Subject: Carrying rollers for our gravity conveyor

We build gravity conveyors for warehouses and need an undriven steel carrying roller for our narrow line. Totes roll down it under their own weight. We use 50,000 rollers a year.

The rails stand 256 mm apart between inner faces, up to 2 mm more or less on site. They are 2.5 mm thick, with open-topped slots 10.5 mm wide for M10 threaded ends. Outside each rail we fit our own M10 nut, 8.4 mm high, tightened to 20 Nm. Rollers sit at 50 mm pitch, so please stay within 45 mm diameter. We need at least 190 mm of straight carrying width.

A full tote weighs 80 kg and can rest on one high roller: take 800 N spread evenly along it, with no permanent bend. Guides add up to 80 N of side push, and the roller may float sideways by no more than 1.5 mm. Totes run at up to 0.9 m/s. An empty 2 kg tote on three rollers must start by itself on a 4% fall.

The halls are dry but full of cardboard dust, at -5 to 50 °C. We want 20,000 hours at full load and speed without greasing. Totes are also pushed on from the side, so no sharp rim may catch them.

Two people lift a complete section, so a roller may weigh 0.85 kg at most. We aim to pay no more than 5 euros each. Our sister plant, a press and bar-turning shop, will make them. It has no welding line and can pay for dies for one pressed part, plus simple assembly tooling.

---

**What the roller has to survive**

- Load: 800 N spread along the roller puts 400 N on each end. A side push of 80 N can come from either direction.
- Speed: 0.9 m/s on a 40 mm tube is 0.9 / (π × 0.04) = 7.2 turns a second, or 430 rpm.
- Drag: an empty tote on a 4% fall pulls with only 2 × 9.81 × 0.04 = 0.8 N, shared by three rollers. Rubbing seals are a poor choice.
- Clamping: the outer nut must not load the bearings, however the rails vary.
- Margin: the program's own ratings, 1,000 N down, 100 N sideways, 500 rpm and -10 to 60 °C, are set above these demands. The sums below use the demands.

**Design decisions**

1. **The shaft stands still and the tube turns.** A turning shaft would need bearings in the rails, and the rails offer only slots. So a fixed shaft is clamped in the slots, and a ball bearing sits inside each end of the tube.

2. **The tube is 40 × 1.5 mm welded mild steel, 232 mm long.** A 50 mm tube breaks the 45 mm limit. The 40 mm size leaves 10 mm between rollers at 50 mm pitch. Bending is slight: 800 N × 214 mm / 8 = 21.4 Nm over a section modulus of 1,683 mm³ gives 13 MPa.

3. **The bearing is a 6001 with non-contact seals.** Its 12 mm bore passes over the M10 thread and leaves a step for an end stop; a 10 mm bore would leave no step. A 6002, 32 mm across, would squeeze the housing's fold (decision 4) to an inside radius of about 0.5 mm in 1 mm sheet. At a catalogue rating of 5.1 kN, life is (5,100 / 400)³ = 2,070 million turns, or about 80,000 hours at 430 rpm. C3 clearance leaves play after the outer ring is pressed in.

4. **A pressed housing joins bearing to tube.** A turned steel plug of the same outline would weigh about 80 g, against about 30 g for a cup in 1 mm DC01. Two plugs would add about 100 g, which uses up the margin under 0.85 kg, and turn much bar into chips. At 100,000 housings a year the price aim also favours dies. Both ends use the same housing, so one set is enough. The cup's floor is drawn back to form the bearing pocket. About 3 mm of air separates pocket and outer skirt, so the tube's grip does not squeeze the bearing.

5. **The tube's ends are swaged over the housings.** Welding is not available. A press fit alone would rely on friction against side push, and a circlip adds a groove and a part at each end. Instead the last 8 mm of tube closes from 40 to 36 mm, into a neck behind the housing's flange. The bore shrinks to 33.4 mm at the mouth, while the skirt inside is 37.76 mm, so the cup cannot come out. The flange stops it going in. The same curve gives totes a ramp: the flange's edge lies 2 mm below the carrying surface.

6. **The shaft is drawn C45, 14 mm in the middle.**
   - With the rails 258 mm apart, each bearing is 22 mm from the rail face. However stiffly the rails hold the shaft, no section sees more than 400 N × 22 mm = 8.8 Nm.
   - On the M10 root, 8.16 mm across, that is 165 MPa. The outer nut at 20 Nm adds about 10 kN over the root's 52 mm², or 191 MPa. The sum, 356 MPa, or about 390 MPa with the twist of tightening, rules out mild steel; drawn C45 yields at about 500 MPa. Passing totes swing the bending by up to ±83 MPa, though, and handbooks give an M10 thread only about ±50 MPa for endless life. The moment that reaches the thread has to be worked out before release; if it is too high, the bearings must move nearer the rails.
   - If the rails give no support in bending, the shaft slopes at the bearings by 8,800 × 107 / (210,000 × 1,886) = 0.0024 rad, about 8 minutes of arc. A 12 mm bar would give 15 minutes and no shoulders.

7. **Shoulders take the side push.** The bearings' inner rings slide on 11.99 mm journals and stop against the 14 mm bar. The housing at the end that the push comes from carries its bearing inward onto the shoulder, so no circlips are needed. The shoulders leave 0.55 mm of play. Position errors of 0.05 mm on tube ends and shoulders and 0.1 mm on bearing ledges can add up to 0.4 mm over both ends; without play the bearings could jam against each other.

8. **A collar keeps the nuts off the balls.** A nut run against the inner ring would clamp the two bearings towards each other. A collar pressed against the journal's end face stands 1 mm clear of the ring, or about 0.7 mm with the tube pushed its way, and takes the nut instead. Its 14 mm neck also fills the housing's 15 mm shield hole, leaving a dry gap of 0.5 mm all round.

9. **Thin nuts set the rail width.** Each sits 3 mm outside its collar, which gives 256 mm over both. They move in or out on the thread to meet the rails. The shaft is 282 mm long: at 258 mm between rails, its end, chamfer included, still stands 1.1 mm beyond the customer's nut.

**Making the pieces**

- **Tube:** sawn, faced, bored at both ends and zinc plated, then swaged at assembly. The seat is bored to 37.7 mm because the stock's bore can reach 37.5 mm.
- **Shaft:** sawn from drawn bar; only the ends are turned and threaded. It is oiled, since zinc of uneven thickness would disturb the fits of bearing and collar.
- **Housing:** blanked, drawn, drawn back, restruck, pierced and plated. The pocket is then bored, because pressing alone does not hold a bearing fit, and the neck and flange are rolled. Boring takes 0.15 mm off the pocket's wall and ledge.
- **Collar:** turned, drilled and reamed from free-cutting bar, then plated. Bore and seating face come from one chucking, so they are square.
- **Bought:** two 6001-2RZ C3 bearings and two DIN 936 M10 thin nuts.

**Assembly**

1. Press a bearing into each housing by its outer ring, with the ledge supported.
2. Press one unit into the tube by its flange, with a hollow ram that stops on the tube's end and leaves the flange just outside. Until the tube is swaged, the 36 mm flange could pass into the 37.7 mm bore.
3. Pass the shaft in from the open end.
4. Press the second unit in over the shaft.
5. Swage both tube ends.
6. Press both collars on, against each other.
7. Run on the thin nuts to equal projection; check spin, end play and run-out.

**Check against the brief**

- Diameter within 45 mm: met, 40 mm.
- Straight carrying width of 190 mm: met, 216 mm.
- Rails 254 to 258 mm apart, 10.5 mm slots, M10 nut: met.
- 800 N without permanent bend: met for shaft and tube by calculation; the housing's fold is to be tested.
- 80 N side push: to be tested on the swaged joint.
- Sideways float under 1.5 mm: met. It is 0.55 mm at the shoulders, and up to about 1.4 mm with position errors and the bearings' own play and width tolerance.
- 20,000 hours at 0.9 m/s: met on bearing fatigue; grease life is to be tested. The shaft's thread (decision 6) and the housing's fold, flexed once a turn, aren't shown to last: their fatigue is still to be calculated.
- Empty tote starting on a 4% fall: to be tested, coldest first. Each bearing may drag by only 0.26 N × 20 mm / 2 = 2.6 Nmm, so its maker must be asked for the cold starting torque.
- Cardboard dust, -5 to 50 °C: to be tested.
- No sharp rim: to be tested with totes pushed on from the side. The curved ends keep the flange's edge 2 mm below the carrying surface, but a tote that arrives lower would meet it, so the flange's outer corner, still square in the model, has to be rounded.
- Mass under 0.85 kg: met, about 0.76 kg.
- 5 euros: not costed. The pressed housing, standard bearings, bar left as drawn and absence of circlips serve it.
- Plant limits: met, with one pressed part and no welding.

Weak spots:

- Eight minutes of tilt is close to the 10 or so that such bearings usually accept; the housing's squareness error comes on top and needs a limit.
- The shield gap stops only coarse dirt. If fine dust gets into the bearings on test, the gap must become a labyrinth.
- The oiled shaft suits dry halls only.
- A thin nut run onto its collar should not exceed 10 Nm, which already puts about 220 MPa on the journal's end face.
- The swage is permanent, so a worn roller is replaced whole.

design.py (build123d, millimetres) builds the pieces and their assembly, and ends with product, the parts list, where each made piece names the folder of its shop programs. Its other words: bodies: what moves as one, the first standing still; joins: how the copies of a body hold; joints: a tree, each at 0 in the pose drawn; stops: copies that meet at the end of a range; order: each copy with the way it comes from, and how far; show: about six seconds of the product at work; stands: false if it is held, hung or bolted down; mounted: what a wall, door or bench holds; set: formed after fitting; comes_out: pulls right out; part_of: the larger machine; carries: the load of its use; yearly: how many are made in a year; spec: the ratings, loads, sizes and flows of such a product; turn: leaves its place by turning; tolerances: datums, sizes and fits that matter, by piece.

FILE: design.py
"""Steel conveyor carrying roller: a tube swaged onto two pressed housings with ball bearings, on a threaded shaft."""
from math import radians, tan

from build123d import *


TUBE_D = 40
TUBE_L = 232
TUBE_WALL = 1.5
SWAGE_D = 36
SWAGE_L = 8
SEAT_D = 37.7  # bored for the housing; it cleans up the tube's widest bore of 37.5
SEAT_L = 13.7  # its end backs the housing while the tube is swaged
SEAT_RAMP = 1

# Ball bearing, ISO 15 6001-2RZ C3: greased for life, with seals that don't rub
BEARING_BORE = 12
BEARING_D = 28
BEARING_W = 8
BEARING_CHAMFER = 0.3
INNER_RING_D = 17.1
OUTER_RING_BORE = 17.7
BEARING_DEPTH = 9  # of its middle under the tube's end

# Shaft
SHAFT_L = 282
SHAFT_D = 14  # the abutment of a 6001
THREAD_D = 10  # ISO 261 M10 x 1.5 - 6g, for rail holes of 10.5
PITCH = 1.5
THREAD_L = 23  # its last turn lies inside the collar
TIP_CHAMFER = 1
LEAD_IN = 0.5  # onto the journal and the collar's seat
LEAD_ANGLE = 15
SLIP = 0.01  # the standing inner ring slides on its journal
END_PLAY = 0.55  # between shoulders and inner rings; the bearings add about 0.15
JOURNAL_OUT = 1  # past the bearing, so that the collar and a tight nut never reach it
ROOT_R = 0.2  # in every corner that a bearing or collar seats in

# Thin nut, DIN 936 M10: a jam nut, so it engages only 0.6 diameters
NUT_AF = 17
NUT_H = 6
NUT_CORNER_R = 1.5
NUT_GAP = 3

# Collar
COLLAR_D = 16
COLLAR_T = 1.5
COLLAR_R = 0.6
COLLAR_OUT = 3  # beyond the tube's end
NECK_D = 14
COLLAR_CHAMFER = 0.2
COLLAR_FIT = 0.025  # interference on the shaft, as plated

# Housing
SHEET = 1
FLANGE_R = 0.5
HOUSING_FIT = 0.06  # interference in the tube, as plated
BEARING_FIT = 0.025  # the middle of 28 P7, for a turning outer ring in a thin wall
POCKET_STOCK = 0.15  # bored out of the pocket's wall and ledge
LEDGE_D = 24  # the ledge bears on the outer ring only
LEDGE_R = 0.6
SHIELD_D = 19
SHIELD_RISE = 1.5  # clear of the inner ring
SHIELD_R = 2
SHIELD_GAP = 0.5  # round the collar's neck

# Housing and collar have their origin in the middle of the bearing, with z pointing out of the tube.
SWAGE_DROP = (TUBE_D - SWAGE_D) / 2
SWAGE_R = (SWAGE_L**2 + SWAGE_DROP**2) / (2 * SWAGE_DROP)
HOUSING_D = SEAT_D + HOUSING_FIT
POCKET_D = BEARING_D - BEARING_FIT
SHIELD_HOLE = NECK_D + 2 * SHIELD_GAP
JOURNAL_D = BEARING_BORE - SLIP
JOURNAL_END_D = JOURNAL_D - 2 * LEAD_IN * tan(radians(LEAD_ANGLE))
COLLAR_SEAT_D = THREAD_D + COLLAR_FIT
LEDGE_Z = BEARING_W / 2
SHIELD_Z = LEDGE_Z + SHIELD_RISE
COLLAR_TAIL = LEDGE_Z + JOURNAL_OUT
COLLAR_NOSE = BEARING_DEPTH + COLLAR_OUT
BEARING_X = TUBE_L / 2 - BEARING_DEPTH
SHOULDER_X = BEARING_X - BEARING_W / 2 - END_PLAY / 2
JOURNAL_X = BEARING_X + COLLAR_TAIL
RUN_OUT_X = SHAFT_L / 2 - THREAD_L - PITCH
NUT_X = BEARING_X + COLLAR_NOSE + NUT_GAP
AXIS_Z = TUBE_D / 2


def corner(outline, r, z):
    """The corner of a half section that is nearest to (r, z)."""
    return outline.vertices().sort_by_distance((r, z, 0))[0]


def swage(d, tube_end, beyond=0):
    """Start, end and radius of the arc that the swage gives a wall of diameter d, up to the tube's end or beyond it."""
    hub = TUBE_D / 2 - SWAGE_R
    radius = d / 2 - hub
    return (d / 2, tube_end - SWAGE_L), (hub + (radius**2 - (SWAGE_L + beyond) ** 2) ** 0.5, tube_end + beyond), -radius


def make_tube():
    """Tube with both ends swaged."""
    end, bore = TUBE_L / 2, TUBE_D / 2 - TUBE_WALL
    with BuildPart() as tube:
        with BuildSketch(Plane.XZ) as wall:
            with BuildLine():
                skin = RadiusArc(*swage(TUBE_D, end))
                seat = RadiusArc(*swage(SEAT_D, end))
                Line(skin @ 1, seat @ 1)
                Polyline(skin @ 0, (TUBE_D / 2, 0), (bore, 0), (bore, end - SEAT_L - SEAT_RAMP),
                         (SEAT_D / 2, end - SEAT_L), seat @ 0)
            make_face()
            fillet(corner(wall, 0, end), FLANGE_R)
        revolve(axis=Axis.Z)
        mirror(about=Plane.XY)
    return tube.part


def make_shaft():
    """Drawn bar, stepped down at each end to the bearing's journal, the collar's seat and the thread."""
    bar, journal, seat, thread, tip = SHAFT_D / 2, JOURNAL_D / 2, COLLAR_SEAT_D / 2, THREAD_D / 2, SHAFT_L / 2
    with BuildPart() as shaft:
        with BuildSketch(Plane.XZ) as section:
            Polygon((0, 0), (bar, 0), (bar, SHOULDER_X), (journal, SHOULDER_X), (journal, JOURNAL_X - LEAD_IN),
                    (JOURNAL_END_D / 2, JOURNAL_X), (seat, JOURNAL_X), (seat, RUN_OUT_X - LEAD_IN),
                    (thread, RUN_OUT_X), (thread, tip), (0, tip), align=None)
            fillet([corner(section, journal, SHOULDER_X), corner(section, seat, JOURNAL_X)], ROOT_R)
            chamfer(corner(section, thread, tip), TIP_CHAMFER)
        revolve(axis=Axis.Z)
        mirror(about=Plane.XY)
    return shaft.part


def make_housing(rim=None, bored=True):
    """Cup whose floor is drawn back into a bearing pocket and dust shield; the fold keeps the tube's grip off the bearing.

    With rim, the skirt is still straight up to that height: neck and flange are rolled into it before it is fitted.
    """
    half = SHEET / 2
    skirt, wall = HOUSING_D / 2 - half, POCKET_D / 2 - POCKET_STOCK + half
    ledge, shield, flange = LEDGE_Z - POCKET_STOCK + half, SHIELD_Z + half, BEARING_DEPTH + half
    with BuildPart() as housing:
        with BuildSketch(Plane.XZ):
            with BuildLine() as middle:
                pocket = Polyline((SHIELD_HOLE / 2, shield), (SHIELD_D / 2, shield), (LEDGE_D / 2, ledge),
                                  (wall, ledge), (wall, -LEDGE_Z))
                fold = JernArc(pocket @ 1, pocket % 1, (skirt - wall) / 2, 180)
                Line(fold @ 1, (skirt, rim or BEARING_DEPTH - SWAGE_L))
                if not rim:
                    neck = RadiusArc(*swage(2 * skirt, BEARING_DEPTH, beyond=half)) @ 1
                    Line(neck, (SWAGE_D / 2, flange))
                    fillet(corner(middle, neck.X, flange), FLANGE_R + half)
                fillet(corner(middle, wall, ledge), LEDGE_R + half)
                fillet(corner(middle, LEDGE_D / 2, ledge), SHIELD_R + half)
                fillet(corner(middle, SHIELD_D / 2, shield), SHIELD_R + half)
            trace(line_width=SHEET)
            if bored:
                with Locations((0, LEDGE_Z)):
                    RectangleRounded(POCKET_D, 2 * BEARING_W, ROOT_R, align=(Align.CENTER, Align.MAX), mode=Mode.SUBTRACT)
        revolve(axis=Axis.Z)
    return housing.part


def make_collar():
    """Flanged bush, pressed up to the journal's end: the nut's seat on the shaft. Its neck fills the dust shield's hole."""
    bore, neck, rim, back = THREAD_D / 2, NECK_D / 2, COLLAR_D / 2, COLLAR_NOSE - COLLAR_T
    with BuildPart() as collar:
        with BuildSketch(Plane.XZ) as section:
            Polygon((bore, COLLAR_TAIL), (neck, COLLAR_TAIL), (neck, back), (rim, back), (rim, COLLAR_NOSE),
                    (bore, COLLAR_NOSE), align=None)
            fillet(section.vertices().group_by(Axis.X)[-1], COLLAR_R)
            fillet(corner(section, neck, back), ROOT_R)
            chamfer(section.vertices().group_by(Axis.Y)[0], COLLAR_CHAMFER)
        revolve(axis=Axis.Z)
    return collar.part


def make_bearing_inner_ring():
    with BuildPart() as ring:
        Cylinder(INNER_RING_D / 2, BEARING_W, align=None)
        Hole(BEARING_BORE / 2)
        chamfer(ring.edges().filter_by(GeomType.CIRCLE).group_by(SortBy.RADIUS)[0], BEARING_CHAMFER)
    return ring.part


def make_bearing_outer_ring():
    with BuildPart() as ring:
        Cylinder(BEARING_D / 2, BEARING_W, align=None)
        chamfer(ring.edges().filter_by(GeomType.CIRCLE), BEARING_CHAMFER)
        Hole(OUTER_RING_BORE / 2)
    return ring.part


def make_nut():
    """Thin hexagon nut with rounded corners, chamfered at 30 degrees on both faces."""
    flat = NUT_AF / 2
    with BuildPart() as nut:
        with BuildSketch() as hexagon:
            RegularPolygon(flat, 6, major_radius=False)
            fillet(hexagon.vertices(), NUT_CORNER_R)
            Circle(THREAD_D / 2, mode=Mode.SUBTRACT)
        extrude(amount=NUT_H)
        with BuildSketch(Plane.XZ):
            tip = flat + NUT_H / 2 / tan(radians(30))
            Polygon((0, 0), (flat, 0), (tip, NUT_H / 2), (flat, NUT_H), (0, NUT_H), align=None)
        revolve(axis=Axis.Z, mode=Mode.INTERSECT)
    return nut.part


if __name__ == "__main__":
    tube, shaft, housing, collar = make_tube(), make_shaft(), make_housing(), make_collar()
    inner_ring, outer_ring, nut = make_bearing_inner_ring(), make_bearing_outer_ring(), make_nut()
    ends = [Location((0, 0, AXIS_Z), (0, 90 * side, 0)) for side in (-1, 1)]
    units = [end * Pos(0, 0, BEARING_X) for end in ends]
    bearings = [unit * Pos(0, 0, -BEARING_W / 2) for unit in units]
    assembly = Compound(children=[
        ends[1] * shaft,  # Shaft-1
        ends[1] * tube,  # Tube-1
        *[unit * housing for unit in units],  # Housing
        *[place * inner_ring for place in bearings],  # Bearing inner ring
        *[place * outer_ring for place in bearings],  # Bearing outer ring
        *[unit * collar for unit in units],  # Collar
        *[end * Pos(0, 0, NUT_X) * nut for end in ends],  # Nut
    ])

RATED_N = 1000
NUT_IN = -360 * NUT_GAP / PITCH
SIDES = {1: -1, 2: 1}

product = {
    "name": "Steel conveyor carrying roller",
    "yearly": 50000,
    "part_of": "gravity roller conveyor",
    "stands": False,
    "mounted": ["Shaft-1"],  # each rail is clamped between a thin nut and the conveyor's outer nut, which locks both
    "pieces": {
        "Tube": {"folder": "tube", "material": "mild steel S235", "finish": "zinc steel", "set": True},
        "Shaft": {"folder": "shaft", "material": "steel C45", "finish": "steel"},
        "Housing": {"folder": "housing", "material": "steel DC01", "finish": "zinc steel"},
        "Collar": {"folder": "collar", "material": "free-cutting steel 11SMnPb30", "finish": "zinc steel"},
        "Bearing inner ring": {"bought": "BEARING 6001"},
        "Bearing outer ring": {"bought": "BEARING 6001"},
        "Nut": {"bought": "DIN936 M10 thin hexagon nut", "material": "steel", "finish": "zinc steel", "grams": 8,
                "threads": [{"male": False, "d": THREAD_D, "pitch": PITCH, "from": [0, 0, 0], "to": [0, 0, NUT_H]}]},
    },
    "bodies": {
        "shaft": ["Shaft-1", "Collar-1", "Collar-2", "Bearing inner ring-1", "Bearing inner ring-2"],
        "roller": ["Tube-1", "Housing-1", "Housing-2", "Bearing outer ring-1", "Bearing outer ring-2"],
        **{f"nut {n}": [f"Nut-{n}"] for n in SIDES},
    },
    "joins": [
        *[[f"Housing-{n}", "Tube-1", "crimp"] for n in SIDES],  # pressed in; then the tube is swaged into its neck
        *[[f"Bearing outer ring-{n}", f"Housing-{n}", "press"] for n in SIDES],
        *[[f"Collar-{n}", "Shaft-1", "press"] for n in SIDES],
    ],
    "joints": [
        # The tube and its bearings also float by END_PLAY between the shaft's shoulders
        {"name": "turn", "type": "hinge", "on": "shaft", "moves": "roller", "at": [0, 0, AXIS_Z], "axis": [1, 0, 0]},
        *[{"name": f"nut {n}", "type": "screw", "on": "shaft", "moves": f"nut {n}", "at": [side * NUT_X, 0, AXIS_Z],
           "axis": [side, 0, 0], "pitch": PITCH, "comes_out": True,
           "range": [NUT_IN, 360 * (SHAFT_L / 2 - NUT_X + PITCH) / PITCH]} for n, side in SIDES.items()],
    ],
    "stops": [{"joint": f"nut {n}", "at": NUT_IN, "between": [f"Nut-{n}", f"Collar-{n}"]} for n in SIDES],
    "order": [
        *[{"group": f"unit {n}", "steps": [
            {"put": [f"Housing-{n}"]},
            {"put": [f"Bearing outer ring-{n}", f"Bearing inner ring-{n}"], "from": [-side, 0, 0], "travel": 15}]}
          for n, side in SIDES.items()],
        {"put": ["Tube-1"]},
        # A hollow ram pushes each unit by its flange and stops on the tube's end.
        {"put": ["@unit 1"], "from": [-1, 0, 0], "travel": 20},
        {"put": ["Shaft-1"], "from": [1, 0, 0], "travel": SHAFT_L},
        {"put": ["@unit 2"], "from": [1, 0, 0], "travel": 45},
        # Both ends of the tube are swaged in behind the flanges; then the collars are pressed on against each other.
        *[{"put": [f"Collar-{n}"], "from": [side, 0, 0], "travel": 35} for n, side in SIDES.items()],
        *[{"put": [f"Nut-{n}"], "from": [side, 0, 0], "travel": THREAD_L} for n, side in SIDES.items()],
    ],
    "show": [
        {"move": {"nut 1": -540, "nut 2": -540}, "seconds": 1},
        {"move": {"nut 1": 0, "nut 2": 0}, "seconds": 1},
        {"move": {"turn": 1440}, "seconds": 4, "steady": True},
    ],
    "carries": [{"on": ["Tube-1"], "newtons": RATED_N}],
    # Diameters keep the fits; the places of the faces keep the end play.
    "tolerances": {
        "Tube": {"features": [feature for side in SIDES.values() for feature in (
            {"at": [SEAT_D / 2, 0, side * BEARING_X], "size": "JS8"},
            {"at": [SWAGE_D / 2 - 0.2, 0, side * TUBE_L / 2], "place": 0.05})]},
        "Shaft": {"features": [feature for side in SIDES.values() for feature in (
            {"at": [JOURNAL_D / 2, 0, side * BEARING_X], "size": "h7"},
            {"at": [COLLAR_SEAT_D / 2, 0, side * (JOURNAL_X + 2)], "size": "js7"},
            {"at": [SHAFT_D / 2 - 0.2, 0, side * SHOULDER_X], "place": 0.05})]},
        "Housing": {"features": [{"at": [HOUSING_D / 2, 0, 0], "size": [-0.035, 0.035]},
                                 {"at": [POCKET_D / 2, 0, 0], "size": "JS7"},
                                 {"at": [POCKET_D / 2 - 1, 0, LEDGE_Z], "place": 0.1}]},
        "Collar": {"features": [{"at": [THREAD_D / 2, 0, COLLAR_TAIL + 2], "size": "H7"}]},
    },
    "spec": {
        "size": [SHAFT_L, TUBE_D, TUBE_D],
        "grams": 760,
        "rpm": 500,
        "celsius": [-10, 60],
        "mates": [["Shaft-1", "M10"]],  # at both ends
        "loads": [{"on": "Tube-1", "newtons": RATED_N, "way": [0, 0, -1]},
                  {"on": "Tube-1", "newtons": 100, "way": [1, 0, 0]}],
    },
}
